Hand-over after the visit to a small maker of seat-heater switches for cars.

They need a benchtop dark-box vision test station. At present two people judge the switches' lights by eye in a curtained corner, and results differ between shifts. They and their sister plants would take about 10 stations a year. It is a mid-priced product: it must look tidy, but nobody pays for show. Their fitters have hand tools and a pillar drill, so upkeep must suit that.

**The switch**
- Body 90 x 24 mm, 45 mm high, under 0.2 kg. Ears 115 mm across, 19 mm above its base. Lit face about 85 x 24 mm.
- A connector recess in the base, 27 x 17 mm and 8 mm deep, 6 mm off centre. Six blades in two rows, 6.5 mm apart, rows 9 mm apart, ends 2 mm inside the base.
- It must be powered and read during the test. A switch put in backwards must not be powered.

**Needs**
- The camera judges marks of 0.3 mm in normal hall lighting.
- The operator loads from the front, in full view, without reaching into the box.
- No light curtain or fence. Powered parts within reach push with 75 N at most and move at 200 mm/s.
- Machine movement takes at most 4 s per switch.
- Hands must be clear when it closes. Nothing may drop if air or mains fails.
- Seating a switch may take 50 N. Somebody will lean on the loading place with 300 N.
- At most 400 mm wide, 600 deep, 700 high, and 25 kg.
- Camera and travel are adjustable without taking the box apart.

**Services**
230 V by IEC lead, about 15 W. Air at 6 bar in 6 mm tube. Their computer stands beside it, with one M12 camera lead (8-pole, X-coded) and one M12 signal lead (4-pole, A-coded). Dry, indoors.

We are a general jig shop with machining, sheet work, printing and assembly. Outside firms mould, cast, coat, cut seals, make circuit boards and supply catalogue parts.

**Design reasoning**

**What the brief fixes**

The camera needs darkness, the operator needs the switch in the open, and no fence stands between them. So the switch travels and the box closes behind it. The load cases are 75 N at any moving edge, 50 N while seating, 300 N from a leaning hand, and 6 bar in a cylinder if the pressure setting fails.

**Two short axes instead of one**

One axis could do it if the nest carried its own front plate and shut the box like a drawer. With the nest 100 mm behind the wall's face under the camera, that plate would stand 150 mm ahead of the wall when open, and the operator would load over a screen some 140 mm high. A flap hinged over the doorway would sweep about 150 mm through the place where the hands are. I choose a nest slide of 150 mm and a shutter that rises 150 mm close to the front wall. The nest's middle stops 50 mm ahead of the wall for loading.

**Force limited by pressure**

Electric axes would need force limits in their control. Air is there, and pressure limits force directly. A 20 mm bore at 0.2 MPa pushes with 314 mm² x 0.2 = 63 N and, with its 8 mm rod, pulls with 53 N. A 25 mm bore would push with 98 N, which is too much. The regulator's range ends at 2 bar. Its knob may turn a little further, so the relief valve called for below must guard the limit too.

| Stroke | Available | Against it |
|---|---|---|
| Shutter down | 63 N + 5 N weight = 68 N | seals |
| Shutter up | 53 N | 5 N weight, about 8 N seal drag |
| Nest out | 63 N | guide friction |
| Nest in | 53 N | guide friction |

Flow controls throttle the supply and leave the exhaust free, so a stop vents the slide and the shutter's closing side at once. The price is less even motion than with a throttled exhaust. A pilot check valve holds the shutter up when air or power fails.

**A slide that leaves the sill clear**

A fixed rail out to the loading place would cross the doorway, and the shutter could not seal on it. So two hardened 12 mm rods move with the carriage, through ball bush blocks 70 mm long inside the box. With the nest in, nothing lies across the sill.

The cost is overhang. With the nest out, the rods reach 152 mm beyond their bushes and sag about 0.3 mm at the skids under 60 N on the nest's middle. Acetal skids under the carriage run 0.3 mm above the ledge and land there. At that point each block carries about 60 x 208 / 2 = 6 N m. Without skids, 300 N at the nest's front screw line would put 300 x 234 / 2 = 35 N m on each. The skids' front ends land about 11 mm from the base's front wall. Even without that wall's help, and with all 300 N on one skid, the 8 mm ledge sees 208 N x 92 mm / 944 mm³ = 20 MPa, which is low for phenolic laminate, whose bending strength is 75 MPa or more.

The slide cylinder has 160 mm of stroke for 150 mm of travel, so outside stops set both ends. Its rod drives through a brass bush with 1.5 mm of radial play and cannot fight the guides. Collars end the outward travel, and an adjustable screw sets the test position.

**Holding and contacting the switch**

The acetal nest has a pocket 90.4 x 24.1 mm and 14 mm deep, with a 2 mm lead-in. Five ball plungers grip the switch, and the rear three lay it on the front wall. I estimate 20 N to pass them. Six probes of 0.5 N push back with 3 N. A key rises 6 mm in the pocket and enters the off-centre connector. A switch put in backwards stands on the key, and its blades stay clear of the probes, whose tips are at 4 mm.

**The camera sets the height**

A 16 mm lens 250 mm above the switch, with a sensor about 7 mm wide, sees 7 x 250 / 16 = 109 mm, enough for the 85 mm face. An 8 mm lens at half the distance would save 125 mm but see the outer edges at 19 degrees instead of 10. A 25 mm lens would need 391 mm and make the station about 750 mm high, over the limit. At 1,600 pixels across, 0.3 mm covers about four.

From the switch's top at 206 mm, distance, lens, camera and plug reach 546 mm. The ceiling at 595 mm leaves room for the cable's bend. The camera hangs on a 14 mm post with a clamped arm. A hatch high in the right wall serves it, and one low in the left wall serves the slide's collars and the shutter's lower sensor.

**Keeping light out**

The doorway is 144 mm wide, which leaves the 130 mm nest 7 mm a side. The shutter laps it by 10 mm at the jambs and 11 mm at the top. Foam under the shutter seals on the deck, whose tongue reaches forward so that the seam to the ledge stays outside. Flocked foam in the shutter's back seals on the wall and lays the shutter against its rails.

The electrics need vents, and vents let in light. They sit behind a partition in a bay 86 mm deep. A sheet hood with foam at both ends covers the slide's tail where it passes through.

**Plates for ten a year**

Moulds or castings make no sense at this number. Folded 1.5 mm steel would weigh 12 kg/m² against 14 for 10 mm phenolic, but needs paint, earthing and added threads. Phenolic laminate is routed, takes M4 threads in its edges and insulates near the mains. Rails, carriage, riser and camera parts are machined aluminium. Cylinder brackets and hood are cut by laser and bent.

**Starting and stopping**

Two start buttons stand 268 mm apart, more than one hand spans. Both must be pressed within 0.5 s and held until the shutter is down. Wired interlocks let the nest out only with the shutter up. The red button vents the slide and the shutter's closing side and cuts the switch's power. Mains cables in the base are sheathed and booted. Both cylinders, the hood and the regulator are earthed.

**Assembly and service**

The base is built first, with valves and inlets. The deck takes slide, camera, walls and electrics, and is lowered onto the base as one unit. Then come top, wiring, rear panel and hatch covers. Two latches free the ledge, which lifts with its buttons off the valves.

**Check against the brief**

- Size: met, 334 mm over the latches, about 540 deep over rocker and regulator, 610 high, without plugged leads; the limits are 400, 600 and 700.
- Mass: met, 19 kg as the working figure; adding up the pieces gives nearer 21 kg, under the 25 kg allowed.
- Force: met while the regulator holds 2 bar, 68 N at worst of 75 N; missed if it fails, as 6 bar then gives 188 N. Before release, a relief valve between regulator and valves must hold the air to (75 - 5) / 314 = 0.22 MPa at the failed regulator's full flow; its size is to be worked out, and the working pressure may have to drop below 2 bar to give it room, though not under the 1.5 bar that the solenoid valves need.
- Speed and time: four strokes at a steady 200 mm/s take 3.0 s; starting, braking and valve delays come on top, to be tested.
- Hands clear, nothing drops: missed. The circuit sees to both, but with plain relays and no certified safety unit. A certified two-hand relay must replace them in the start circuit before the first station ships; most are over 100 mm deep, too much for the 86 mm bay, so it must lie flat in the base. Its place there and its wiring are to be worked out. The controller's program is still to be written. The check valve sits in the base, so a tube that comes off beyond it could still let the shutter sink. The valve must give way to one that screws into the cylinder's lower port, opens on 1.5 bar from a pilot line led up there, and has a button that lets the held air out. Its make and the pilot line's way up are to be worked out.
- Seating at 50 N: about 23 N by estimate, to be tested. The skids may touch the ledge meanwhile.
- Leaning at 300 N: met for the ledge; bush blocks to be tested.
- Backward switch: met by the key; the connector must be checked on samples.
- Powered and read: the six probes have a core each to the board; contact and readings are to be tested once the controller's program is written.
- 0.3 mm marks and darkness: to be tested. The glossy black walls may mirror the ring light, and below the two ends of the shutter's back seal a slit about 1 mm wide and 2 mm high stays open. The inner faces must be made matt, and the seal's ends must reach down to the deck.
- Power: 24 V x 0.6 A = 14.4 W at most; supply losses, the two-hand relay and the switch's own lights come on top and take the peak past the brief's 15 W. It is to be measured, and the buyer asked whether that is allowed.
- Adjustment: met for the camera, through the right hatch, 140 x 120 mm. Reaching the collars through the left one is to be tested. Met for the test position: its stop screw sits at the rear under the hood, where the rear panel would have to come off, so a 24 mm hole in that panel lets a tube spanner reach the lock nut from outside, with a hex key through it to hold the screw. The screw's removable thread locker gives way to the key. A solid rubber plug in the hole keeps light out.
- Loading in view: met, with the nest's middle 50 mm ahead of the wall.
- Services: met, by the IEC inlet, the valve for 6 mm tube and the two coded M12 sockets.
- Upkeep: screws, clamps and plug-in probes need only hand tools; changing the wearing parts is to be tried on the first station.
- Price: not costed.

The changes called for above are not yet in the model: it still has the plain relays and the check valve in the base, and lacks the relief valve, the matt faces and the longer seal ends.

Two tight spots remain. The buffer meets the slide 1 mm before the stop screw and takes only 0.5 x 18 x 1² = 9 mJ of some 40 mJ, so the screw still gets a knock. The buffer must stand further forward, though not so far that the 53 N pull no longer brings the slide to the screw; the distance is to be worked out. The right collar passes the camera post with 2 mm to spare.

design.py (build123d, millimetres) builds the pieces and their assembly, and ends with product, the parts list, where each made piece names the folder of its shop programs. Its other words: bodies: what moves as one, the first standing still; joins: how the copies of a body hold; joints: a tree, each at 0 in the pose drawn; after: joints that move first; stops: copies that meet at the end of a range; cables: drawn only; order: each copy with the way it comes from, and how far; show: about six seconds of the product at work; beside: lies by the product; carries: the load of its use; yearly: how many are made in a year; spec: the ratings, loads, sizes and flows of such a product; drives: what moves each axis; tools: tool points with their payload. Part 1 of 3:

FILE: design.py
"""Benchtop dark-box vision test station: an air-driven shutter, an air-driven nest slide and a downward camera."""
import math
from dataclasses import dataclass, replace

from build123d import *


X, Y, Z = Vector(1, 0, 0), Vector(0, 1, 0), Vector(0, 0, 1)
SIDES = (-1, 1)
CUT = Mode.SUBTRACT
LEAD_IN, EDGE, BEVEL = 0.4, 0.5, 1.0

# ---------------------------------------------------------------- base
WALL_T = 10
PANEL_T, REAR_T = 6, 4  # floor and partition; rear panel
BASE_W, BASE_D, BASE_WALL_H, LEDGE, DECK_T = 320, 495, 61, 105, 8
FOOT_D, FOOT_H, FOOT_SEAT, FOOT_INSET = 24, 10, 3, 30
TONGUE_W, TONGUE_D, TONGUE_R, SEAM = 192, 16, 6, 0.5  # the ledge is a lid; the deck reaches into it under rails and shutter
PEG_D, PEG_L, PEG_SEAT, PEG_Y = 4, 12, 8, -30  # locate the ledge
FLOOR_Z = FOOT_H + PANEL_T
RIM_Z = FLOOR_Z + BASE_WALL_H
DECK_Z = RIM_Z + DECK_T
BASE_REAR, BASE_Y, BASE_Z = BASE_D - LEDGE, BASE_D / 2 - LEDGE, FLOOR_Z + BASE_WALL_H / 2
BASE_SIDE_X, BASE_SIDE_L = (BASE_W - WALL_T) / 2, BASE_D - 2 * WALL_T
BUTTON_HOLE, BUTTON_Y, START_X, STOP_X, BUTTON_L = 16.2, -78, 134, 97, 30  # IEC 60947-5-1 16 mm mounting
ROCKER_W, ROCKER_H, ROCKER_PANEL, ROCKER_L, CUTOUT_R = 20, 27, 2.5, 26, 2.2
BUTTON_TRAVEL, BUTTON_TABS, TAB_PITCH, ROCKER_SWING = 2.5, (4, 4, 2), 3, 16
ROCKER_ROOM = (32, 39, 4)  # thins the wall for the rocker's catches
INLET_X, INLET_W, INLET_H, INLET_PITCH, INLET_L = -108, 27.5, 31.5, 38, 26  # IEC 60320 C14 with fuse
SOCKET_XS, SOCKET_D, SOCKET_THREAD, SOCKET_L, UNION_D, UNION_L = (85, 120), 16, 15, 18, 14, 18
BOOT_L = 44  # covers the mains tabs of inlet and rocker
LATCH_Y, LATCH_PITCH, LATCH_DROP, LATCH_T = -72, 24, 22, 1

# ---------------------------------------------------------------- tower
TOWER_W, TOWER_D, WALL_H = 300, 380, 510
CEILING_Z, MID_Z = DECK_Z + WALL_H, DECK_Z + WALL_H / 2
SIDE_X, INSIDE_X, SIDE_D = (TOWER_W - WALL_T) / 2, TOWER_W / 2 - WALL_T, TOWER_D - WALL_T - REAR_T
WALL_PITCH, SIDE_PITCH, REAR_PITCH, EDGE_THREAD = 152, 150, 220, 13
DOOR_W, DOOR_H, DOOR_R = 144, 142, 40  # the shut shutter laps jambs, arches and lintel by 10 or more
HATCH_W, HATCH_H, HATCH_R, HATCH_Y, HATCH_RISE = 140, 120, 8, 115, 150  # high on the right for the camera, low on the left for the slide
COVER_T, COVER_LAP, COVER_PLAY = REAR_T, 14, 0.2  # each cover lies flush in a rebate, which traps the light
STRIP_W, STRIP_T, GASKET_W, GASKET_T, SQUEEZED = 6, 3, 15, 6, 2 / 3  # foam light seals
PARTITION_Y, GROOVE_W, GROOVE_DEPTH = 284, 6.6, 4
PARTITION_W, PARTITION_H = 2 * (INSIDE_X + GROOVE_DEPTH) - 1, WALL_H - SQUEEZED * STRIP_T
BAY_Y = PARTITION_Y + PANEL_T
NOTCH_W, NOTCH_H, NOTCH_R = 128, 84, 6  # the slide passes the partition here, with its fittings
HOOD_W, HOOD_H, HOOD_T, HOOD_FLANGE = 136, 92, 1, 18  # shuts the slide's tail off from the electrics
HOOD_L, HOOD_Y = TOWER_D - REAR_T - BAY_Y - 2 * SQUEEZED * GASKET_T, (TOWER_D - REAR_T + BAY_Y) / 2
HOOD_LEAD_XS, HOOD_LEAD_Y = (24, 36), 312
TUBE_D, TUBE_HOLE, TUBE_X, TUBE_ZS = 4, 4.2, 33, (402, 571)
LEAD_D, LEAD_HOLE, LEAD_Z = 2.4, 2.8, 520  # the switch lead enters behind the cylinder
BUSH_HOLE, BUSH_GRIP, HOOD_HOLE = 24, 0.4, 7  # grommets; the large ones are squeezed in their holes
NEST_CABLE_D = 5  # nine cores
DECK_BUSHES = [(-112, 306), (124, 318), (120, 352)]  # mains, signals, computer
BAY_BUSHES = [(-122, 490), (14, 576)]  # sensors, camera
BAY_LEADS = [[(-3, 5, LEAD_D), (-3, 1, LEAD_D), (-3, -4, NEST_CABLE_D), (1.5, 3, LEAD_D)], [(-4, 4, 4.5), (2, 4, 3.2)]]  # x, z, d in each
VENTS, VENT_D, VENT_PITCH = [(106, 125), (-40, 560)], 4.5, 9  # air enters the bay low and leaves it high

# ---------------------------------------------------------------- round cylinders, Asian pattern: 20 bore, M20 x 1.5 noses, M8 rod, G1/8
BORE, BARREL_D, CAP_D, CAP_AF, CAP_L, PISTON_L = 20, 25, 26, 24, 14, 32
NOSE_D, NOSE_L, NOSE_NUT_AF, NOSE_NUT_H = 20, 12, 24, 7
PISTON_ROD_D, ROD_OUT, ROD_THREAD = 8, 36, 21
PORT_D, PORT_PITCH, PORT_DEPTH = 9.73, 0.907, 6.5
ELBOW_RISE, ELBOW_LEG, ELBOW_SWIVEL = 19, 19.5, 30
SWITCH_RISE, SWITCH_L = 18, 22
BRACKET_W, BRACKET_T, BRACKET_FOOT, BRACKET_RISE, BRACKET_R, BRACKET_TAPER = 50, 3, 25, 25, 14, 28
BRACKET_PITCH, BRACKET_SCREW, BRACKET_HOLE, BEND_R = 38, 18, NOSE_D + 1, 3  # the cylinder finds its line in the hole before its nut is tightened
BRACKET_EARTH = -9
BRACKET_SKIM = 0.3  # milled off the sole after bending, square to the upright within 0.02
SOLE_T = BRACKET_T - BRACKET_SKIM
BRACKET_APEX = BRACKET_RISE + BRACKET_R / math.sin(math.radians(BRACKET_TAPER))
BRACKET_HIP = BRACKET_APEX - BRACKET_W / 2 / math.tan(math.radians(BRACKET_TAPER))

# ---------------------------------------------------------------- shutter
SHUTTER_STROKE = 150
SHUTTER_W, SHUTTER_H, SHUTTER_T, SHUTTER_CLIP, SHUTTER_PLAY = 164, 151, 10, 28, 0.5
SHUTTER_GAP = 0.9  # to the wall: the seal lays the shutter toward the rails
SHUTTER_Z = DECK_Z + SQUEEZED * STRIP_T + SHUTTER_STROKE  # the rod's thread sets the sill strip's squeeze
RAIL_W, RAIL_T, RAIL_L, RAIL_X, RAIL_PITCH = 15, 15, 280, 92.5, 125
RAIL_LAND, RAIL_REBATE = RAIL_X - SHUTTER_W / 2 - SHUTTER_PLAY, SHUTTER_T + 2 * SHUTTER_PLAY
BLOCK_W, BLOCK_D, BLOCK_H, BLOCK_PITCH = 44, 25, 10, 32
HANGER_Z, BAND_Z, HANK_X, HANK_Z = 596, 560, -24, 504
SHUTTER_CYL_Z = HANGER_Z - BRACKET_T - (2 * CAP_L + PISTON_L + SHUTTER_STROKE)
BLOCK_Z = SHUTTER_CYL_Z - ROD_OUT
SEAL_W, SEAL_T, SEAL_SEAT, SEAL_INSET, SEAL_R = 5, 4, 1.9, 4.5, 10  # soft foam in the shutter's back fills its play to the wall
MAGNET_D, MAGNET_T, MAGNET_X, MAGNET_Z = 8, 3, 0, 381
REED_X, REED_W, REED_T = MAGNET_X - 8, 26, 6  # the magnet's pole faces one end of the reed
REED_REACH, REED_EARLY = 10, 2  # a 1.5 mT reed closes 10 ahead of the magnet; it is set to close in the stroke's last 2
REED_Z = MAGNET_Z - SHUTTER_STROKE - REED_REACH + REED_EARLY
REED_PITCH, REED_RISE, REED_SETTING = 16, 10, 8  # its upright slots
REED_HOLE = 7.75  # its screws' holes leave 1.5 of the wall under the drill's point

# ---------------------------------------------------------------- slide
SLIDE_TRAVEL = 150
SLIDE_STROKE, SLIDE_SPARE = 160, 3  # the stops end the travel before the piston does
RISER_W, RISER_D, RISER_H, RISER_Y = 140, 70, 20, 123
HOUSING_W, HOUSING_H, HOUSING_RISE, HOUSING_PITCH = 42, 24, 15, (30.5, 50)  # SC12LUU
BALL_BUSH_D, BALL_BUSH_L = 21, 68
GUIDE_D, GUIDE_L, GUIDE_X, GUIDE_SEAT = 12, 250, 48, 16
RISER_Z = DECK_Z + RISER_H
GUIDE_Z, SLIDE_CYL_Z, SLIDE_CYL_Y = RISER_Z + HOUSING_RISE, RISER_Z + BRACKET_RISE, 152
COLLAR_D, COLLAR_L, COLLAR_SLIT, COLLAR_SCREW, BUMPER_T = 28, 11, 1.5, 10, 2
COLLAR_Y = RISER_Y + RISER_D + BUMPER_T
STOP_W, STOP_T, STOP_H, STOP_SCREW_L, BUFFER_L = 30, 10, 45, 16, 10
DOWEL_D, DOWEL_L, DOWEL_SEAT = 5, 16, 4.98  # m6 pins, 0.03 tight in their seats

# ---------------------------------------------------------------- carriage and nest
NEST_W, NEST_D, NEST_H, NEST_Y = 130, 70, 40, -50
CARRIAGE_H, CARRIAGE_Z = 28, 107
NEST_Z = CARRIAGE_Z + CARRIAGE_H
NEST_TOP, NEST_REAR = NEST_Z + NEST_H, NEST_Y + NEST_D / 2
CARRIAGE_D, LIP_D, LIP_H, LIP_GAP = 57, 26, 10, 52  # the lip rides over the bush blocks
CARRIAGE_REAR = NEST_Y - NEST_D / 2 + CARRIAGE_D
GUIDE_Y = CARRIAGE_REAR - GUIDE_SEAT
GUIDE_END = GUIDE_Y + GUIDE_L + SLIDE_TRAVEL
STOP_YS = (GUIDE_END + 2, GUIDE_END + BUFFER_L - 1)  # the buffer gives 1 before the stop screw is met
SKID_W, SKID_PITCH = 14, 24
SKID_GAP = 0.3
SKID_H = CARRIAGE_Z - DECK_Z - SKID_GAP
POCKET_W, POCKET_D, POCKET_H, POCKET_R, POCKET_LEAD = 90.4, 24.1, 14, 3, 2  # fitted to samples: the keys can lean 0.4 at most
WINDOW_X, WINDOW_W, WINDOW_D, CORNER_R = -6, 28, 22, 4.5
RECESS_W, RECESS_D, RECESS_H, CHANNEL_W, CHANNEL_H = 54, 24, 14, 9, 6
CORNER_X, CORNER_Y = 56, 26
CUP_D, CUP_H, CUP_BORE, CUP_FLOOR = 15, 7, 9, 2
PLUNGER_X, PLUNGER_DROP, PLUNGER_L, BALL_D, BALL_STROKE = 32, 9.5, 16, 3, 0.8
BALL_OUT = (0.15, 0.35)  # front and rear balls beyond the pocket's walls; the rear three lay the part on the front wall
PIN_BLOCK_W, PIN_BLOCK_D, PIN_BLOCK_T, PIN_BLOCK_PITCH = 48, 16, 8, 38
PIN_D, PIN_TAIL, PIN_PITCH = 2, 3, (6.5, 9)
PIN_BLOCK_Z = NEST_Z + RECESS_H - PIN_BLOCK_T
CAVITY_W, CAVITY_D, CAVITY_H, BLADE_SET_BACK = 27, 17, 8, 2  # the part's connector lies over the window, off centre
PIN_STROKE = 2  # the seated part's blades press the probes in so far
PIN_TIP = NEST_TOP - POCKET_H + BLADE_SET_BACK + PIN_STROKE - PIN_BLOCK_Z
KEY_W, KEY_RISE, KEY_PLAY = 4, 6, 0.5  # enters the connector; a part turned round stands on it, clear of the probes
KEY_X, KEY_TOP = (KEY_W - CAVITY_W) / 2 + KEY_PLAY, NEST_TOP - POCKET_H + KEY_RISE - PIN_BLOCK_Z
FLOAT_D, FLOAT_T, FLOAT_NECK, FLOAT_L, FLOAT_AF, FLOAT_PLAY = 22, 4, 12, 8, 16, 3
FLOAT_DEPTH = FLOAT_T + 0.3
KEEPER_W, KEEPER_H, KEEPER_T, KEEPER_R, KEEPER_PITCH = 42, 26, 3, 3, 32
SENSOR_X, SENSOR_W, SENSOR_H, SENSOR_PITCH, SENSOR_PLUG = -33, 27, 15, 19, 11
JUNCTION_X, JUNCTION_H = -57, 14
PERCH_W, PERCH_T, PERCH_H = 46, 10, 22
PERCH_X, PERCH_Y = (PERCH_W - NEST_W) / 2, NEST_REAR + PERCH_T / 2
PART_W, PART_D, PART_H, PART_AT = 90, 24, 45, (4, -150, 0)

# ---------------------------------------------------------------- camera
POST_D, POST_X, POST_Y = 14, 25, 228
POST_AF, POST_FLATS, POST_SEAT = 11, 12, 3  # two flats clock the post in a pocket of the deck
POST_L = WALL_H + POST_SEAT
TOP_SADDLE = (14, 137)
CAMERA_Y, WORKING_DISTANCE = NEST_Y + SLIDE_TRAVEL, 250
CAMERA_W, CAMERA_H, LENS_L, LIGHT_D, LIGHT_H = 29, 42, 34, 66, 14
CAMERA_Z = NEST_TOP - POCKET_H + PART_H + WORKING_DISTANCE + LENS_L
CAMERA_HOLES = [(-10, 9), (10, 9), (0, 31)]
PLATE_W, PLATE_H, PLATE_T, PLATE_X, PLATE_R, SLOT_L, SLOT_W = 58, 42, 6, 14, 3, 12.5, 4.5
ARM_W, ARM_T, ARM_TAIL, ARM_SLIT, ARM_PITCH, ARM_Z = 28, 12, 26, 3, 10, CAMERA_Z + 30
PLATE_Y = CAMERA_Y + CAMERA_W / 2
ARM_REACH = POST_Y - PLATE_Y - PLATE_T

# ---------------------------------------------------------------- air and electrics
MANIFOLD_X, MANIFOLD_Y, MANIFOLD_W, MANIFOLD_D, MANIFOLD_H, MANIFOLD_PITCH = 76, -46, 90, 44, 18, 80
AIR_XS, AIR_RISE, LANE, FITTING_L = (-27, -9, 9, 27), 8, 18, 10
VALVE_X, VALVE_L, VALVE_H, VALVE_HOLES = 18, 120, 25, [(-5, -12), (5, 12)]
THROTTLE_X, THROTTLE_L, THROTTLE_EAR = -80, 40, 8.5
LANES = [MANIFOLD_Y - x for x in AIR_XS]
CHECK_X, CHECK_Y, CHECK_L, CHECK_H, CHECK_PITCH = -20, LANES[0] - LANE / 2, 44, 14, 16
VALVE_SPOTS = [(s * VALVE_X + x, y) for s in SIDES for x, y in VALVE_HOLES]
REGULATOR_X, REGULATOR_Z, REGULATOR_OUT, REGULATOR_PITCH, REGULATOR_T = 70, 200, 22, 44, 2
DIN_X, DIN_Z, DIN_L, DIN_PITCH = -35, 255, 200, 184  # EN 60715 rail, 35 x 7.5
SUPPLY_H, SUPPLY_24_X, SUPPLY_12_X, END_CLAMP_XS = 90, -40, 1, (-117, 13)
TERMINAL_H, EARTH_XS, TERMINAL_XS = 60, (-110.5, -104), (-97.5, -91, -84.5, -78)  # live and neutral ahead of the rocker, then behind it
LUG_T, LUG_END, LOCK_WASHER_T = 0.8, (14, 0, 2), 0.5
SLEEVE_D, SLEEVE_LS = 8, (WALL_T + 2, REAR_T + 1)  # longer than the wall is thick, so that an earth stud clamps metal only
BOARD_W, BOARD_H, BOARD_T, BOARD_Z, BOARD_HOLE, SPACER_H = 150, 100, 1.6, 400, 3.2, 8
BOARD_HOLES = [(x, y) for x in (-70, 70) for y in (-45, 45)] + [(0, -32), (0, 32)]
HEADER_PITCH, HEADER_ROW, BUZZER = 14, 43, (-62, 28)
LOWER_HEADERS = ["24 V", "12 V", "slide out", "slide in", "start left", "start right", "stop", "shutter valve", "slide valve"]
UPPER_HEADERS = [None, "nest", None, "shutter down", "shutter up", None, "light", None, "computer"]
HEADERS = {name: ((4 - k) * HEADER_PITCH, side * HEADER_ROW)
           for side, row in zip(SIDES, (LOWER_HEADERS, UPPER_HEADERS)) for k, name in enumerate(row) if name}

# ---------------------------------------------------------------- holes and screws
PITCH = {3: 0.5, 4: 0.7, 5: 0.8, 6: 1.0, 8: 1.25, 14: 1.0, 16: 1.5}
CLEARANCE = {3: 3.4, 4: 4.5, 5: 5.5, 6: 6.6}
HEAD_D = {3: 5.5, 4: 7, 5: 8.5, 6: 10}
COUNTERBORE = {3: 6, 4: 7.5, 5: 9.5}
KEY = {3: 2.5, 4: 3, 5: 4, 6: 5}


@dataclass
class Bore:
    """A hole from a face: plain, reamed, or tapped (d is then the thread), with a counterbore (d, depth) if it has one."""
    at: Vector
    into: Vector
    d: float
    depth: float
    through: bool = True
    thread: float = 0
    reamed: bool = False
    sink: tuple = None
    flat: bool = False

    @property
    def core(self):
        return round(self.d - PITCH[self.d] + 0.01, 1) if self.thread else self.d

    @property
    def lead_in(self):
        return self.reamed and self.d >= DOWEL_SEAT


def tapped(at, into, m, depth, through=False):
    return Bore(Vector(at), into, m, depth if through else depth + 3 * PITCH[m], through, depth)


@dataclass
class Screws:
    """A set of screws. Its spots lie on the joint face; grip is the clamped thickness, sunk the depth of the counterbore."""
    name: str
    m: int
    length: int
    into: Vector
    grip: float
    spots: list
    sunk: float = 0
    standard: str = "ISO4762"

    def clear(self, thickness=None):
        t = thickness or self.grip
        sink = (COUNTERBORE[self.m], self.sunk) if self.sunk else None
        return [Bore(Vector(p) - self.into * t, self.into, CLEARANCE[self.m], t, sink=sink) for p in self.spots]

    def blind(self, depth=None):
        depth = depth or math.ceil(2 * (self.length - self.grip + self.sunk + 2 * PITCH[self.m])) / 2
        return [tapped(p, self.into, self.m, depth) for p in self.spots]

    def through(self, thickness):
        return [tapped(p, self.into, self.m, thickness, True) for p in self.spots]

    def fitted(self):
        screw = {"ISO4762": make_cap_screw, "ISO7380": make_button_screw}[self.standard](self.m, self.length)
        return [stand(Vector(p) - self.into * (self.grip - self.sunk), -self.into) * screw for p in self.spots]

    @property
    def names(self):
        return copies(self.name, len(self.spots))


def copies(name, count):
    return [f"{name}-{k + 1}" for k in range(count)]


def row(middle, pitch, count):
    return [middle + (k - (count - 1) / 2) * pitch for k in range(count)]


def stand(at, up, across=None):
    """The place whose z points along up, and whose x along across."""
    return Plane(origin=at, z_dir=up, x_dir=across or (Y if abs(up.X) > 0.9 else X)).location


SIDE_SPOTS = [(s * SIDE_X, y) for s in SIDES for y in row(TOWER_D / 2, SIDE_PITCH, 3)]
FEET = [(s * (BASE_W / 2 - FOOT_INSET), y) for s in SIDES for y in row(BASE_Y, BASE_D - 2 * FOOT_INSET, 2)]
CUPS = [(s * CORNER_X, NEST_Y + s * CORNER_Y) for s in SIDES]
NEST_DOWELS = [Vector(CORNER_X, NEST_Y - CORNER_Y, NEST_Z), Vector(-CORNER_X, NEST_Y + CORNER_Y, NEST_Z + LIP_H)]
RISER_MID = RISER_Y + RISER_D / 2
RISER_DOWELS = [Vector(s * 60, RISER_MID, DECK_Z) for s in SIDES]
PINS = [Vector(x, y, PIN_BLOCK_Z) for y in row(NEST_Y, PIN_PITCH[1], 2) for x in row(WINDOW_X, PIN_PITCH[0], 3)]
PLUNGERS = [(Vector(x, NEST_Y + s * POCKET_D / 2, NEST_TOP - PLUNGER_DROP), -Y * s, out)
            for s, xs, out in zip(SIDES, ((-PLUNGER_X, PLUNGER_X), (-PLUNGER_X, 0, PLUNGER_X)), BALL_OUT) for x in xs]
HATCHES = [Vector(s * (TOWER_W / 2 - COVER_T), HATCH_Y, MID_Z + s * HATCH_RISE) for s in SIDES]
NEST_WALL, JAW = (NEST_D - POCKET_D) / 2, (ARM_W - ARM_SLIT) / 2

FLOOR_SCREWS = Screws("Floor screw", 4, 16, Z, PANEL_T, [(s * BASE_SIDE_X, y, FLOOR_Z) for s in SIDES for y in row(BASE_Y, 190, 3)]
                      + [(x, y, FLOOR_Z) for y in row(BASE_Y, BASE_D - WALL_T, 2) for x in row(0, 110, 2)], standard="ISO7380")
FOOT_SCREWS = Screws("Foot screw", 5, 16, Z, FOOT_SEAT + PANEL_T, [(x, y, FLOOR_Z) for x, y in FEET])
FRONT_SCREWS = Screws("Base front screw", 3, 16, Y, WALL_T, [(s * BASE_SIDE_X, WALL_T - LEDGE, BASE_Z) for s in SIDES], 4)
BACK_SCREWS = Screws("Base rear screw", 3, 16, -Y, WALL_T, [(s * BASE_SIDE_X, BASE_REAR - WALL_T, BASE_Z) for s in SIDES], 4)
DECK_SCREWS = Screws("Deck screw", 4, 12, -Z, DECK_T, [(x, BASE_REAR - WALL_T / 2, RIM_Z) for x in row(0, 110, 2)]
                     + [(s * BASE_SIDE_X, y, RIM_Z) for s in SIDES for y in (80, 240)], 4.4)
LATCH_SCREWS, HOOK_SCREWS = ([Screws(f"{hand} {name} screw", 3, 8, -X * s, LATCH_T, [(s * BASE_W / 2, y, z) for y in row(LATCH_Y, LATCH_PITCH, 2)], standard="ISO7380")
                              for s, hand in zip(SIDES, ("Left", "Right"))] for name, z in (("latch", RIM_Z - LATCH_DROP), ("hook", RIM_Z + DECK_T / 2)))
INLET_SCREWS = Screws("Inlet screw", 3, 10, -Y, 3, [(x, BASE_REAR, BASE_Z) for x in row(INLET_X, INLET_PITCH, 2)])
MANIFOLD_SCREWS = Screws("Manifold screw", 3, 20, -Z, MANIFOLD_H, [(MANIFOLD_X, y, FLOOR_Z) for y in row(MANIFOLD_Y, MANIFOLD_PITCH, 2)], 4)
VALVE_SCREWS = Screws("Valve screw", 3, 30, -Z, VALVE_H, [(MANIFOLD_X + y, MANIFOLD_Y - x, FLOOR_Z + MANIFOLD_H) for x, y in VALVE_SPOTS])
THROTTLE_SCREWS = Screws("Flow control screw", 3, 10, -Z, 4, [(THROTTLE_X, y - THROTTLE_EAR, FLOOR_Z) for y in LANES])
CHECK_SCREWS = Screws("Check valve screw", 3, 20, -Z, CHECK_H, [(x, CHECK_Y, FLOOR_Z) for x in row(CHECK_X, CHECK_PITCH, 2)])
TOWER_SCREWS = Screws("Tower screw", 4, 16, Z, DECK_T, [(x, y, DECK_Z) for x, y in SIDE_SPOTS + [(s * 112, WALL_T / 2) for s in SIDES]])
WALL_SCREWS = Screws("Wall screw", 4, 16, Y, WALL_T, [(s * SIDE_X, WALL_T, z) for s in SIDES for z in row(MID_Z, WALL_PITCH, 4)], 4.2)
TOP_SCREWS = Screws("Top screw", 4, 16, -Z, WALL_T, [(x, y, CEILING_Z) for x, y in SIDE_SPOTS + [(0, WALL_T / 2)]], 4.2)
PANEL_SCREWS = Screws("Panel screw", 4, 12, -Y, REAR_T, [(s * SIDE_X, TOWER_D - REAR_T, z) for s in SIDES for z in row(MID_Z, REAR_PITCH, 3)])
COVER_SCREWS = [Screws(f"{hand} cover screw", 3, 10, -X * s, COVER_T,
                       [(p.X, y, z) for y in row(p.Y, HATCH_W + COVER_LAP, 2) for z in row(p.Z, HATCH_H + COVER_LAP, 2)], standard="ISO7380")
                for s, hand, p in zip(SIDES, ("Left", "Right"), HATCHES)]
RAIL_SCREWS = Screws("Rail screw", 3, 20, Y, RAIL_T, [(s * (RAIL_X - RAIL_LAND / 2), 0, z) for s in SIDES for z in row(DECK_Z + RAIL_L / 2, RAIL_PITCH, 3)], 3.2)
BLOCK_SCREWS = Screws("Rod block screw", 4, 30, Y, BLOCK_D, [(x, -SHUTTER_GAP - SHUTTER_T, BLOCK_Z + BLOCK_H / 2) for x in row(0, BLOCK_PITCH, 2)], 4.2)
HANGER_SCREWS = Screws("Hanger screw", 4, 12, Y, SOLE_T, [(x, 0, HANGER_Z - BRACKET_SCREW) for x in row(0, BRACKET_PITCH, 2)], standard="ISO7380")
REED_SCREWS = Screws("Reed sensor screw", 3, 10, -Y, REED_T - 2, [(x, WALL_T, REED_Z + REED_RISE) for x in row(REED_X, REED_PITCH, 2)])
RISER_SCREWS = Screws("Riser screw", 5, 20, Z, DECK_T, [(s * GUIDE_X, y, DECK_Z) for s in SIDES for y in row(RISER_MID, 44, 2)])
HOUSING_SCREWS = Screws("Bush block screw", 4, 30, -Z, HOUSING_H, [(x, y, RISER_Z) for s in SIDES for x in row(s * GUIDE_X, HOUSING_PITCH[0], 2) for y in row(RISER_MID, HOUSING_PITCH[1], 2)])
BRACKET_SCREWS = Screws("Bracket screw", 4, 12, -Z, SOLE_T, [(x, SLIDE_CYL_Y - BRACKET_SCREW, RISER_Z) for x in row(0, BRACKET_PITCH, 2)])
STOP_SCREWS = Screws("Stop block screw", 5, 20, Z, DECK_T, [(x, y + STOP_T / 2, DECK_Z) for s, y in zip(SIDES, STOP_YS) for x in row(s * GUIDE_X, 18, 2)])
GUIDE_SCREWS = Screws("Guide rod screw", 4, 25, Y, CARRIAGE_D - GUIDE_SEAT, [(s * GUIDE_X, GUIDE_Y, GUIDE_Z) for s in SIDES], 24)
COLLAR_SCREWS = Screws("Collar screw", 4, 12, -Z, 5, [(s * GUIDE_X + COLLAR_SCREW, COLLAR_Y + COLLAR_L / 2, GUIDE_Z - COLLAR_SLIT / 2) for s in SIDES])
SKID_SCREWS = Screws("Skid screw", 4, 20, Z, SKID_H, [(s * (NEST_W - SKID_W) / 2, y, CARRIAGE_Z) for s in SIDES for y in row(CARRIAGE_REAR - CARRIAGE_D / 2, SKID_PITCH, 2)], 9)
KEEPER_SCREWS = Screws("Keeper screw", 3, 10, -Y, KEEPER_T, [(x, CARRIAGE_REAR, SLIDE_CYL_Z) for x in row(0, KEEPER_PITCH, 2)])
NEST_SCREWS = [Screws(f"Nest {name} screw", 5, 50 - step, -Z, NEST_H + CUP_FLOOR - step, [(*spot, NEST_Z + step)])
               for name, spot, step in zip(("front", "rear"), CUPS, (0, LIP_H))]
PIN_SCREWS = Screws("Pin block screw", 3, 14, Z, PIN_BLOCK_T, [(x, NEST_Y, NEST_Z + RECESS_H) for x in row(WINDOW_X, PIN_BLOCK_PITCH, 2)])
PERCH_SCREWS = Screws("Sensor bracket screw", 3, 16, -Y, PERCH_T, [(x, NEST_REAR, NEST_TOP - 16) for x in row(SENSOR_X - 3, 20, 2)], 3.2)
SENSOR_SCREWS = Screws("Sensor screw", 3, 20, -Z, SENSOR_H, [(x, PERCH_Y, NEST_TOP) for x in row(SENSOR_X, SENSOR_PITCH, 2)], standard="ISO7380")
JUNCTION_SCREWS = Screws("Junction screw", 3, 20, -Z, JUNCTION_H, [(JUNCTION_X + 4, PERCH_Y, NEST_TOP)], standard="ISO7380")
POST_FOOT_SCREWS = Screws("Post foot screw", 6, 20, Z, DECK_T - POST_SEAT + 1.6, [(POST_X, POST_Y, DECK_Z - POST_SEAT)])
POST_TOP_SCREWS = Screws("Post top screw", 6, 25, -Z, WALL_T + 1.6, [(POST_X, POST_Y, CEILING_Z)], standard="ISO7380")
CLAMP_SCREWS = Screws("Clamp screw", 5, 25, -X, JAW, [(POST_X + ARM_SLIT / 2, POST_Y + 17, ARM_Z)])
ARM_SCREWS = Screws("Arm screw", 4, 16, Y, PLATE_T + 0.8, [(x, PLATE_Y + PLATE_T, ARM_Z) for x in row(POST_X, ARM_PITCH, 2)])
CAMERA_SCREWS = Screws("Camera screw", 3, 10, -Y, PLATE_T, [(x, PLATE_Y, CAMERA_Z + z) for x, z in CAMERA_HOLES])
SADDLE_SCREWS = Screws("Saddle screw", 3, 16, -Z, WALL_T, [(*TOP_SADDLE, CEILING_Z)], standard="ISO7380")
HOOD_SCREWS = Screws("Hood screw", 3, 8, -Z, HOOD_T, [(x, y, DECK_Z) for x in row(0, HOOD_W + HOOD_FLANGE + 4, 2) for y in row(HOOD_Y, 60, 2)], standard="ISO7380")
DIN_SCREWS = Screws("Mounting rail screw", 4, 12, -Y, 1 + PANEL_T, [(x, PARTITION_Y, DIN_Z) for x in row(DIN_X, DIN_PITCH, 2)])
BOARD_SCREWS = Screws("Board screw", 3, 6, -Y, BOARD_T, [(-x, BAY_Y + SPACER_H, BOARD_Z + y) for x, y in BOARD_HOLES])
REGULATOR_SCREWS = Screws("Regulator screw", 4, 12, -Y, REGULATOR_T + REAR_T, [(x, TOWER_D - REAR_T, REGULATOR_Z + 22) for x in row(REGULATOR_X, REGULATOR_PITCH, 2)])
RISER_EARTH = Screws("Slide earth screw", 4, 8, -Z, LUG_T, [(-20, 176, RISER_Z)])
HANGER_EARTH = Screws("Shutter earth screw", 4, 20, Y, SOLE_T, [(BRACKET_EARTH, 0, HANGER_Z - BRACKET_SCREW)], standard="ISO7380")
REGULATOR_EARTH = Screws("Regulator earth screw", 4, 16, -Y, REGULATOR_T + LOCK_WASHER_T, [Vector(REGULATOR_SCREWS.spots[0]) + Vector(-12, REAR_T, 0)])
HOOD_EARTH = Screws("Hood earth screw", 4, 8, -X, HOOD_T, [(-HOOD_W / 2, HOOD_Y, 150)], standard="ISO7380")
SCREWS = [FLOOR_SCREWS, FOOT_SCREWS, FRONT_SCREWS, BACK_SCREWS, DECK_SCREWS, *LATCH_SCREWS, *HOOK_SCREWS, INLET_SCREWS, MANIFOLD_SCREWS,
          VALVE_SCREWS, THROTTLE_SCREWS, CHECK_SCREWS, TOWER_SCREWS, WALL_SCREWS, TOP_SCREWS, PANEL_SCREWS, RAIL_SCREWS, BLOCK_SCREWS,
          HANGER_SCREWS, REED_SCREWS, RISER_SCREWS, HOUSING_SCREWS, BRACKET_SCREWS, STOP_SCREWS, GUIDE_SCREWS, SKID_SCREWS, KEEPER_SCREWS,
          *NEST_SCREWS, PIN_SCREWS, PERCH_SCREWS, SENSOR_SCREWS, JUNCTION_SCREWS, POST_FOOT_SCREWS, POST_TOP_SCREWS, CLAMP_SCREWS,
          ARM_SCREWS, CAMERA_SCREWS, SADDLE_SCREWS, HOOD_SCREWS, DIN_SCREWS, BOARD_SCREWS, REGULATOR_SCREWS, COLLAR_SCREWS,
          *COVER_SCREWS, RISER_EARTH, HANGER_EARTH, HOOD_EARTH, REGULATOR_EARTH]
SLEEVE_HOLES = [Bore(Vector(s.spots[0]), s.into, SLEEVE_D + 0.5, t) for s, t in ((HANGER_EARTH, WALL_T), (REGULATOR_EARTH, REAR_T))]

DECK_TUBES = [(105, 22), (99, 27), (92, 102), (82, 112)]  # one for each flow control
PORT_Z = SLIDE_CYL_Z + CAP_AF / 2 + ELBOW_RISE
EARTH_WAY = Vector(-90, BAY_Y, DECK_Z + 10)  # the slide's earth lead passes the partition here
PEGS = [Vector(s * BASE_SIDE_X, PEG_Y, RIM_Z) for s in SIDES]
BUTTON_XS = (-START_X, START_X, STOP_X)

# Where the origin of each machined piece (of the left one, if there are two) lies in the product.
AT = {name: Vector(at) for name, at in {
    "Floor plate": (0, BASE_Y, FOOT_H), "Deck": (0, 0, RIM_Z), "Ledge": (0, -SEAM, RIM_Z), "Top plate": (0, TOWER_D / 2, CEILING_Z),
    "Base front": (0, WALL_T - LEDGE, BASE_Z), "Base rear": (0, BASE_REAR, BASE_Z), "Base side": (-BASE_SIDE_X, BASE_Y, BASE_Z),
    "Front wall": (0, WALL_T, DECK_Z), "Side wall": (-SIDE_X, WALL_T + SIDE_D / 2, MID_Z), "Hatch cover": HATCHES[0],
    "Rear panel": (0, TOWER_D, MID_Z), "Partition": (0, BAY_Y, DECK_Z), "Slide hood": (0, HOOD_Y, DECK_Z),
    "Shutter": (0, -SHUTTER_GAP, SHUTTER_Z), "Shutter rail": (RAIL_W / 2 - RAIL_X, 0, DECK_Z + RAIL_L / 2),
    "Rod block": (0, -SHUTTER_GAP - SHUTTER_T, BLOCK_Z + BLOCK_H / 2),
    "Riser": (0, RISER_MID, DECK_Z), "Stop block": (-GUIDE_X, STOP_YS[0] + STOP_T, DECK_Z + STOP_H / 2), "Guide rod": (-GUIDE_X, GUIDE_Y, GUIDE_Z),
    "Carriage": (0, NEST_Y, CARRIAGE_Z), "Skid": ((SKID_W - NEST_W) / 2, CARRIAGE_REAR - CARRIAGE_D / 2, CARRIAGE_Z - SKID_H),
    "Keeper plate": (0, CARRIAGE_REAR + KEEPER_T, SLIDE_CYL_Z), "Nest": (0, NEST_Y, NEST_Z), "Pin block": (WINDOW_X, NEST_Y, PIN_BLOCK_Z),
    "Sensor bracket": (PERCH_X, NEST_REAR + PERCH_T, NEST_TOP - PERCH_H / 2),
    "Camera post": (POST_X, POST_Y, DECK_Z - POST_SEAT), "Camera arm": (POST_X, POST_Y, ARM_Z - ARM_T / 2),
    "Camera plate": (PLATE_X, PLATE_Y + PLATE_T, CAMERA_Z + PLATE_H / 2)}.items()}

BORES = {
    "Floor plate": FLOOR_SCREWS.clear() + FOOT_SCREWS.clear(PANEL_T) + MANIFOLD_SCREWS.through(PANEL_T)
    + THROTTLE_SCREWS.through(PANEL_T) + CHECK_SCREWS.through(PANEL_T),
    "Base front": FRONT_SCREWS.clear() + FLOOR_SCREWS.blind()[6:8],
    "Base rear": BACK_SCREWS.clear() + FLOOR_SCREWS.blind()[8:] + DECK_SCREWS.blind()[:2] + INLET_SCREWS.through(WALL_T)
    + [Bore(Vector(x, BASE_REAR, BASE_Z), -Y, d + 0.3, WALL_T) for x, d in ((0, UNION_D), *[(x, SOCKET_D) for x in SOCKET_XS])],
    "Base side": FLOOR_SCREWS.blind()[:3] + FRONT_SCREWS.blind()[:1] + BACK_SCREWS.blind()[:1] + LATCH_SCREWS[0].through(WALL_T)
    + DECK_SCREWS.blind()[2:4] + [Bore(PEGS[0], -Z, PEG_D + 0.1, PEG_SEAT, False)],
    "Ledge": HOOK_SCREWS[0].blind() + HOOK_SCREWS[1].blind() + [Bore(p, Z, PEG_D + 0.5, PEG_L - PEG_SEAT + 0.8, False) for p in PEGS]
    + [Bore(Vector(x, BUTTON_Y, DECK_Z), -Z, BUTTON_HOLE, DECK_T) for x in BUTTON_XS],
    "Deck": TOWER_SCREWS.clear() + DECK_SCREWS.clear() + RISER_SCREWS.clear() + STOP_SCREWS.clear() + POST_FOOT_SCREWS.clear(DECK_T - POST_SEAT)
    + HOOD_SCREWS.through(DECK_T) + [Bore(p, -Z, DOWEL_D + 0.02, DECK_T, reamed=True) for p in RISER_DOWELS]
    + [Bore(Vector(x, y, DECK_Z), -Z, BUSH_HOLE, DECK_T) for x, y in DECK_BUSHES]
    + [Bore(Vector(x, y, DECK_Z), -Z, TUBE_HOLE, DECK_T) for x, y in DECK_TUBES],
    "Front wall": WALL_SCREWS.clear() + RAIL_SCREWS.through(WALL_T) + HANGER_SCREWS.through(WALL_T)
    + [replace(b, depth=REED_HOLE) for b in REED_SCREWS.blind()] + TOWER_SCREWS.blind()[6:] + TOP_SCREWS.blind()[6:] + SLEEVE_HOLES[:1]
    + [Bore(Vector(TUBE_X, 0, z), Y, TUBE_HOLE, WALL_T) for z in TUBE_ZS] + [Bore(Vector(0, 0, LEAD_Z), Y, LEAD_HOLE, WALL_T)],
    "Side wall": WALL_SCREWS.blind(EDGE_THREAD)[:4] + PANEL_SCREWS.blind(EDGE_THREAD)[:3]
    + TOWER_SCREWS.blind(EDGE_THREAD)[:3] + TOP_SCREWS.blind(EDGE_THREAD)[:3] + COVER_SCREWS[0].through(WALL_T - COVER_T),
    "Hatch cover": COVER_SCREWS[0].clear(),
    "Top plate": TOP_SCREWS.clear() + POST_TOP_SCREWS.clear(WALL_T) + SADDLE_SCREWS.clear(),
    "Rear panel": PANEL_SCREWS.clear() + REGULATOR_SCREWS.clear(REAR_T) + SLEEVE_HOLES[1:]
    + [Bore(Vector(-GUIDE_X, TOWER_D, GUIDE_Z), -Y, BUSH_HOLE, REAR_T)]  # a tube spanner reaches the stop nut here
    + [Bore(Vector(x, TOWER_D, z), -Y, VENT_D, REAR_T) for u, v in VENTS + [(-BUZZER[0], BOARD_Z + BUZZER[1])]
       for x in row(u, VENT_PITCH, 5) for z in row(v, VENT_PITCH, 4)],
    "Partition": DIN_SCREWS.clear(PANEL_T) + [tapped((x, BAY_Y, z), -Y, 3, PANEL_T, True) for x, _, z in BOARD_SCREWS.spots]
    + [Bore(Vector(x, BAY_Y, z), -Y, BUSH_HOLE, PANEL_T) for x, z in BAY_BUSHES] + [Bore(EARTH_WAY, -Y, LEAD_HOLE, PANEL_T)],
    "Shutter": BLOCK_SCREWS.through(SHUTTER_T) + [Bore(Vector(MAGNET_X, -SHUTTER_GAP, MAGNET_Z), -Y, MAGNET_D + 0.1, SEAL_SEAT + MAGNET_T, False, flat=True)],
    "Slide hood": HOOD_SCREWS.clear() + HOOD_EARTH.clear() + [Bore(Vector(x, HOOD_LEAD_Y, DECK_Z + HOOD_H), -Z, HOOD_HOLE, HOOD_T) for x in HOOD_LEAD_XS],
    "Shutter rail": RAIL_SCREWS.clear()[:3],
    "Rod block": BLOCK_SCREWS.clear() + [tapped((0, -BRACKET_RISE, BLOCK_Z + BLOCK_H), -Z, PISTON_ROD_D, BLOCK_H, True)],
    "Riser": RISER_SCREWS.blind() + HOUSING_SCREWS.blind(10.5) + BRACKET_SCREWS.blind(10.5) + RISER_EARTH.blind(10.5)
    + [Bore(p, Z, DOWEL_SEAT, RISER_H, reamed=True) for p in RISER_DOWELS],
    "Stop block": STOP_SCREWS.blind()[:2] + [tapped((-GUIDE_X, STOP_YS[0], GUIDE_Z), Y, 6, STOP_T, True)],
    "Guide rod": GUIDE_SCREWS.blind()[:1],
    "Carriage": GUIDE_SCREWS.clear() + SKID_SCREWS.blind() + KEEPER_SCREWS.blind() + NEST_SCREWS[0].blind() + NEST_SCREWS[1].through(LIP_H)
    + [Bore(NEST_DOWELS[0], -Z, DOWEL_SEAT, CARRIAGE_H, reamed=True), Bore(NEST_DOWELS[1], -Z, DOWEL_SEAT, LIP_H, reamed=True)]
    + [Bore(Vector(s * GUIDE_X, CARRIAGE_REAR, GUIDE_Z), -Y, GUIDE_D + 0.02, GUIDE_SEAT, False, reamed=True, flat=True) for s in SIDES]
    + [Bore(Vector(0, CARRIAGE_REAR, SLIDE_CYL_Z), -Y, PISTON_ROD_D + FLOAT_PLAY + 0.5, 11, False, flat=True)],
    "Skid": SKID_SCREWS.clear()[:2],
    "Keeper plate": KEEPER_SCREWS.clear() + [Bore(AT["Keeper plate"], -Y, FLOAT_NECK + FLOAT_PLAY, KEEPER_T)],
    "Nest": PIN_SCREWS.blind() + PERCH_SCREWS.blind()
    + [Bore(Vector(x, y, NEST_TOP), -Z, CLEARANCE[5], NEST_H) for x, y in CUPS]
    + [Bore(Vector(p.X, p.Y, NEST_TOP), -Z, DOWEL_D + play, NEST_H, reamed=True) for p, play in zip(NEST_DOWELS, (0.04, 0.2))]
    + [replace(tapped(p - way * NEST_WALL, way, 5, NEST_WALL, True), sink=(CLEARANCE[5], 8)) for p, way, _ in PLUNGERS],
    "Pin block": PIN_SCREWS.clear() + [Bore(p, Z, PIN_D, PIN_BLOCK_T, reamed=True) for p in PINS],
    "Sensor bracket": PERCH_SCREWS.clear() + SENSOR_SCREWS.blind(7) + JUNCTION_SCREWS.blind(7),
    "Camera post": POST_FOOT_SCREWS.blind(16) + POST_TOP_SCREWS.blind(16),
    "Camera arm": ARM_SCREWS.blind() + CLAMP_SCREWS.clear() + [tapped((POST_X - ARM_W / 2, *CLAMP_SCREWS.spots[0][1:]), X, 5, JAW, True)]
    + [Bore(Vector(POST_X, POST_Y, ARM_Z + ARM_T / 2), -Z, POST_D + 0.05, ARM_T, reamed=True)],
    "Camera plate": CAMERA_SCREWS.clear(),
}


def bores(piece):
    """The holes of a piece, about its own origin."""
    return [replace(b, at=b.at - AT[piece]) for b in BORES[piece]]


# ---------------------------------------------------------------- features
def block(xs, ys, zs, mode=Mode.ADD):
    with Locations((sum(xs) / 2, sum(ys) / 2, sum(zs) / 2)):
        Box(abs(xs[1] - xs[0]), abs(ys[1] - ys[0]), abs(zs[1] - zs[0]), mode=mode)


def span(size, middle=0):
    return middle - size / 2, middle + size / 2


def barrel(d, length, at=(0, 0, 0), along=Z, mode=Mode.ADD):
    with Locations(stand(at, along)):
        Cylinder(d / 2, length, align=(Align.CENTER, Align.CENTER, Align.MIN), mode=mode)


def hexagon(af, length, at=(0, 0, 0), along=Z, mode=Mode.ADD):
    with BuildSketch(Plane(stand(at, along))) as flats:
        RegularPolygon(af / 2, 6, major_radius=False)
    extrude(flats.sketch, length, mode=mode)


def outline(plane, corners):
    """A sketch through corners (u, v, radius), which run anticlockwise."""
    with BuildSketch(plane) as sketch:
        Polygon(*[c[:2] for c in corners], align=None)
        for u, v, r in corners:
            if r:
                fillet(sketch.vertices().sort_by_distance((u, v, 0))[0], r)
    return sketch.sketch


def oblong(w, h, r=0, u=0, v=0):
    return [(u + a * w / 2, v + b * h / 2, r) for a, b in ((-1, -1), (1, -1), (1, 1), (-1, 1))]


def arch(w, h, gap_w, gap_h, r):
    return [(-w / 2, 0, 0), (-gap_w / 2, 0, 0), (-gap_w / 2, gap_h, r), (gap_w / 2, gap_h, r),
            (gap_w / 2, 0, 0), (w / 2, 0, 0), (w / 2, h, 0), (-w / 2, h, 0)]


def seal_line(out=0):
    """Up one side of the shutter, over its top and down the other, so far outside the middle of the seal."""
    inset, r = SEAL_INSET - out, SEAL_R + out
    w, h, clip = SHUTTER_W / 2 - inset, SHUTTER_H - inset, SHUTTER_CLIP - inset * (2 - math.sqrt(2))
    return [(w, 0, 0), (w, h - clip, r), (w - clip, h, r), (clip - w, h, r), (-w, h - clip, r), (-w, 0, 0)]


def turned(*profile):
    """Revolves the profile (radius, z) about Z."""
    with BuildSketch(Plane.XZ) as half:
        Polygon(*profile, align=None)
    revolve(half.sketch, Axis.Z)


def drill(piece):
    for b in bores(piece):
        barrel(b.core, b.depth, b.at, b.into, CUT)
        if b.thread:
            barrel(b.d, b.thread, b.at, b.into, CUT)
        if b.sink:
            barrel(*b.sink, b.at, b.into, CUT)
        if b.lead_in:
            with Locations(stand(b.at, b.into)):
                Cone(b.d / 2 + LEAD_IN, 0, b.d / 2 + LEAD_IN, align=(Align.CENTER, Align.CENTER, Align.MIN), mode=CUT)
        if not (b.through or b.flat):
            with Locations(stand(b.at + b.into * b.depth, b.into)):
                Cone(b.core / 2, 0, 0.3 * b.core, align=(Align.CENTER, Align.CENTER, Align.MIN), mode=CUT)


DECK_OUTLINE = [(-BASE_W / 2, 0, 0), (-TONGUE_W / 2, 0, TONGUE_R), (-TONGUE_W / 2, -TONGUE_D, TONGUE_R), (TONGUE_W / 2, -TONGUE_D, TONGUE_R),
                (TONGUE_W / 2, 0, TONGUE_R), (BASE_W / 2, 0, 0), (BASE_W / 2, BASE_REAR, 0), (-BASE_W / 2, BASE_REAR, 0)]
LEDGE_OUTLINE = [(-BASE_W / 2, SEAM - LEDGE, 0), (BASE_W / 2, SEAM - LEDGE, 0), (BASE_W / 2, 0, 0),
                 *[(x + math.copysign(SEAM, x), y, r) for x, y, r in DECK_OUTLINE[4:0:-1]], (-BASE_W / 2, 0, 0)]
GASKET_OUTLINE = arch(NOTCH_W + 2 * GASKET_W, NOTCH_H + GASKET_W, NOTCH_W, NOTCH_H, NOTCH_R)
FRONT_OUTLINE = arch(TOWER_W, WALL_H, DOOR_W, DOOR_H, DOOR_R)
PARTITION_OUTLINE = arch(PARTITION_W, PARTITION_H, NOTCH_W, NOTCH_H, NOTCH_R)
SHUTTER_OUTLINE = [(-SHUTTER_W / 2, 0, 0), (SHUTTER_W / 2, 0, 0), (SHUTTER_W / 2, SHUTTER_H - SHUTTER_CLIP, 0), (SHUTTER_W / 2 - SHUTTER_CLIP, SHUTTER_H, 0),
                   (SHUTTER_CLIP - SHUTTER_W / 2, SHUTTER_H, 0), (-SHUTTER_W / 2, SHUTTER_H - SHUTTER_CLIP, 0)]
SEAL_OUTLINE = seal_line(SEAL_W / 2) + seal_line(-SEAL_W / 2)[::-1]
HATCH_OUTLINE, COVER_REBATE = (oblong(HATCH_W + 2 * lap, HATCH_H + 2 * lap, HATCH_R, HATCH_Y - AT["Side wall"].Y, -HATCH_RISE) for lap in (0, COVER_LAP))
COVER_OUTLINE = oblong(HATCH_W + 2 * (COVER_LAP - COVER_PLAY), HATCH_H + 2 * (COVER_LAP - COVER_PLAY), HATCH_R)
POST_POCKET = oblong(POST_AF + 0.1, POST_D + 4, 3, POST_X, POST_Y)
KEY_OUTLINE = oblong(KEY_W, PIN_BLOCK_D, 0, KEY_X)
GROOVE_Y = PARTITION_Y + PANEL_T / 2 - AT["Side wall"].Y
LIP_Y, UNDERCUT_Y = NEST_D / 2 - LIP_D, CARRIAGE_D - NEST_D / 2
FLOAT_POCKET = oblong(FLOAT_D + FLOAT_PLAY, FLOAT_AF + FLOAT_PLAY, CORNER_R, 0, SLIDE_CYL_Z - CARRIAGE_Z)  # its flats hold the bush against the lock nut
REBATE_Y = LIP_Y - 0.5
SLOTS = [(x - PLATE_X, z - AT["Camera plate"].Z) for x, _, z in ARM_SCREWS.spots]


# ---------------------------------------------------------------- made pieces
def make_floor_plate():
    with BuildPart() as plate:
        extrude(outline(Plane.XY, oblong(BASE_W, BASE_D)), PANEL_T)
        drill("Floor plate")
    return plate.part

def make_base_front():
    with BuildPart() as wall:
        extrude(outline(Plane.XZ, oblong(BASE_W, BASE_WALL_H)), WALL_T)
        chamfer(wall.edges().group_by(Axis.Y)[0], EDGE)
        extrude(outline(Plane.XZ, oblong(ROCKER_W, ROCKER_H, CUTOUT_R)), WALL_T, mode=CUT)
        extrude(outline(Plane.XZ, oblong(*ROCKER_ROOM)), WALL_T - ROCKER_PANEL, mode=CUT)
        drill("Base front")
    return wall.part


def make_base_rear():
    with BuildPart() as wall:
        extrude(outline(Plane.XZ, oblong(BASE_W, BASE_WALL_H)), WALL_T)
        extrude(outline(Plane.XZ, oblong(INLET_W, INLET_H, CUTOUT_R, INLET_X)), WALL_T, mode=CUT)
        drill("Base rear")
    return wall.part


def make_base_side():
    with BuildPart() as wall:
        extrude(outline(Plane.YZ, oblong(BASE_SIDE_L, BASE_WALL_H)), WALL_T / 2, both=True)
        drill("Base side")
    return wall.part


def make_deck():
    with BuildPart() as deck:
        extrude(outline(Plane.XY, DECK_OUTLINE), DECK_T)
        chamfer(deck.edges().group_by(Axis.Z)[-1], EDGE)
        extrude(outline(Plane.XY.offset(DECK_T), POST_POCKET), -POST_SEAT, mode=CUT)
        drill("Deck")
    return deck.part


def make_ledge():
    """Unlatched, with the nest in, it lifts with its buttons off the valves, flow controls and rocker."""
    with BuildPart() as ledge:
        extrude(outline(Plane.XY, LEDGE_OUTLINE), DECK_T)
        chamfer(ledge.edges().group_by(Axis.Z)[-1], EDGE)
        drill("Ledge")
    return ledge.part


def make_front_wall():
    with BuildPart() as wall:
        extrude(outline(Plane.XZ, FRONT_OUTLINE), WALL_T)
        drill("Front wall")
    return wall.part


def make_side_wall():
    """Its edges are alike at top and bottom, so that it serves on either side."""
    with BuildPart() as wall:
        extrude(outline(Plane.YZ, oblong(SIDE_D, WALL_H)), WALL_T / 2, both=True)
        block((WALL_T / 2 - GROOVE_DEPTH, WALL_T / 2), span(GROOVE_W, GROOVE_Y), span(WALL_H), CUT)
        extrude(outline(Plane.YZ, HATCH_OUTLINE), WALL_T / 2, both=True, mode=CUT)
        extrude(outline(Plane.YZ.offset(-WALL_T / 2), COVER_REBATE), COVER_T, mode=CUT)
        drill("Side wall")
    return wall.part


def make_hatch_cover():
    with BuildPart() as cover:
        extrude(outline(Plane.YZ, COVER_OUTLINE), -COVER_T)
        drill("Hatch cover")
    return cover.part


def make_top_plate():
    with BuildPart() as plate:
        extrude(outline(Plane.XY, oblong(TOWER_W, TOWER_D)), WALL_T)
        chamfer(plate.edges().group_by(Axis.Z)[-1], EDGE)
        drill("Top plate")
    return plate.part


def make_rear_panel():
    with BuildPart() as panel:
        extrude(outline(Plane.XZ, oblong(TOWER_W, WALL_H)), REAR_T)
        drill("Rear panel")
    return panel.part


def make_partition():
    with BuildPart() as panel:
        extrude(outline(Plane.XZ, PARTITION_OUTLINE), PANEL_T)
        drill("Partition")
    return panel.part


def make_slide_hood():
    t, w, h, tip = HOOD_T, HOOD_W / 2, HOOD_H, HOOD_W / 2 + HOOD_FLANGE
    right = [(w - t, h - t, t), (w - t, 0, 2 * t), (tip, 0, 0), (tip, t, 0), (w, t, t), (w, h, 2 * t)]
    with BuildPart() as hood:
        extrude(outline(Plane.XZ, right + [(-x, z, r) for x, z, r in reversed(right)]), HOOD_L / 2, both=True)
        drill("Slide hood")
    return hood.part


def make_shutter():
    with BuildPart() as shutter:
        extrude(outline(Plane.XZ, SHUTTER_OUTLINE), SHUTTER_T)
        chamfer(shutter.edges().group_by(Axis.Y)[0], BEVEL)
        extrude(outline(Plane.XZ, SEAL_OUTLINE), SEAL_SEAT, mode=CUT)
        drill("Shutter")
    return shutter.part


def make_door_seal():
    """Open-cell PU light-seal foam, 4 kPa, whose flocked face slides on the wall."""
    with BuildPart() as seal:
        extrude(outline(Plane.XZ, SEAL_OUTLINE), SEAL_T)
    return seal.part


def make_sill_strip():
    with BuildPart() as strip:
        extrude(outline(Plane.XY, oblong(SHUTTER_W, STRIP_W)), STRIP_T)
    return strip.part


def make_partition_strip():
    with BuildPart() as strip:
        extrude(outline(Plane.XY, oblong(PARTITION_W, STRIP_W)), STRIP_T)
    return strip.part


def make_hood_gasket():
    with BuildPart() as gasket:
        extrude(outline(Plane.XZ, GASKET_OUTLINE), GASKET_T)
    return gasket.part


def make_shutter_rail():
    with BuildPart() as rail:
        extrude(outline(Plane.XZ, oblong(RAIL_W, RAIL_L)), RAIL_T)
        chamfer(rail.edges().group_by(Axis.Y)[0], EDGE)
        block((RAIL_LAND - RAIL_W / 2, RAIL_W / 2), (-RAIL_REBATE, 0), span(RAIL_L), CUT)
        drill("Shutter rail")
    return rail.part


def make_rod_block():
    with BuildPart() as part:
        extrude(outline(Plane.XZ, oblong(BLOCK_W, BLOCK_H)), BLOCK_D)
        chamfer(part.edges().group_by(Axis.Y)[0], EDGE)
        drill("Rod block")
    return part.part


def make_cylinder_bracket():
    """The foot lies on z = 0; the upright's outer face is y = 0."""
    t, w = BRACKET_T, BRACKET_W / 2
    section = [(-BRACKET_FOOT, -BRACKET_SKIM, 0), (0, -BRACKET_SKIM, BEND_R + t), (0, BRACKET_APEX, 0),
               (-t, BRACKET_APEX, 0), (-t, SOLE_T, BEND_R), (-BRACKET_FOOT, SOLE_T, 0)]
    gable = [(-w, 0, 0), (w, 0, 0), (w, BRACKET_HIP, 0), (0, BRACKET_APEX, BRACKET_R), (-w, BRACKET_HIP, 0)]
    with BuildPart() as bracket:
        extrude(outline(Plane.YZ, section), w, both=True)
        extrude(outline(Plane.XZ, gable), BRACKET_FOOT, mode=Mode.INTERSECT)
        barrel(BRACKET_HOLE, t, (0, 0, BRACKET_RISE), -Y, CUT)
        for x in (*span(BRACKET_PITCH), BRACKET_EARTH):
            barrel(CLEARANCE[4], t, (x, -BRACKET_SCREW, 0), Z, CUT)
    return bracket.part


def make_riser():
    with BuildPart() as riser:
        extrude(outline(Plane.XY, oblong(RISER_W, RISER_D)), RISER_H)
        drill("Riser")
    return riser.part


def make_stop_block():
    with BuildPart() as stop:
        extrude(outline(Plane.XZ, oblong(STOP_W, STOP_H)), STOP_T)
        drill("Stop block")
    return stop.part


def make_guide_rod():
    with BuildPart() as rod:
        barrel(GUIDE_D, GUIDE_L, along=Y)
        chamfer(rod.edges().filter_by(GeomType.CIRCLE), EDGE)
        drill("Guide rod")
    return rod.part


def make_carriage():
    front, rear, top = -NEST_D / 2, NEST_D / 2, CARRIAGE_H
    section = [(front, 0), (UNDERCUT_Y, 0), (UNDERCUT_Y, top), (rear, top), (rear, top + LIP_H), (LIP_Y, top + LIP_H),
               (LIP_Y, top), (front + BEVEL, top), (front, top - BEVEL)]
    with BuildPart() as carriage:
        extrude(outline(Plane.YZ, [(y, z, 0) for y, z in section]), NEST_W / 2, both=True)
        extrude(outline(Plane.XY.offset(top), oblong(LIP_GAP, 2 * LIP_D, CORNER_R, 0, UNDERCUT_Y + LIP_D)), LIP_H, mode=CUT)
        extrude(outline(Plane.XZ.offset(-UNDERCUT_Y), FLOAT_POCKET), FLOAT_DEPTH, mode=CUT)
        drill("Carriage")
    return carriage.part


def make_skid():
    """Runs just clear of deck and ledge, and lands there if a hand leans on the nest."""
    with BuildPart() as skid:
        extrude(outline(Plane.XY, oblong(SKID_W, CARRIAGE_D)), SKID_H)
        chamfer(skid.edges().group_by(Axis.Z)[0], BEVEL)
        drill("Skid")
    return skid.part


def make_floating_bush():
    with BuildPart() as bush:
        barrel(FLOAT_D, FLOAT_T)
        barrel(FLOAT_NECK, FLOAT_L)
        chamfer(bush.edges().sort_by(Axis.Z)[-1], EDGE)
        block(span(FLOAT_D), span(FLOAT_AF), (0, FLOAT_L), Mode.INTERSECT)
        barrel(PISTON_ROD_D, FLOAT_L, mode=CUT)
    return bush.part


def make_keeper_plate():
    with BuildPart() as keeper:
        extrude(outline(Plane.XZ, oblong(KEEPER_W, KEEPER_H, KEEPER_R)), KEEPER_T)
        drill("Keeper plate")
    return keeper.part
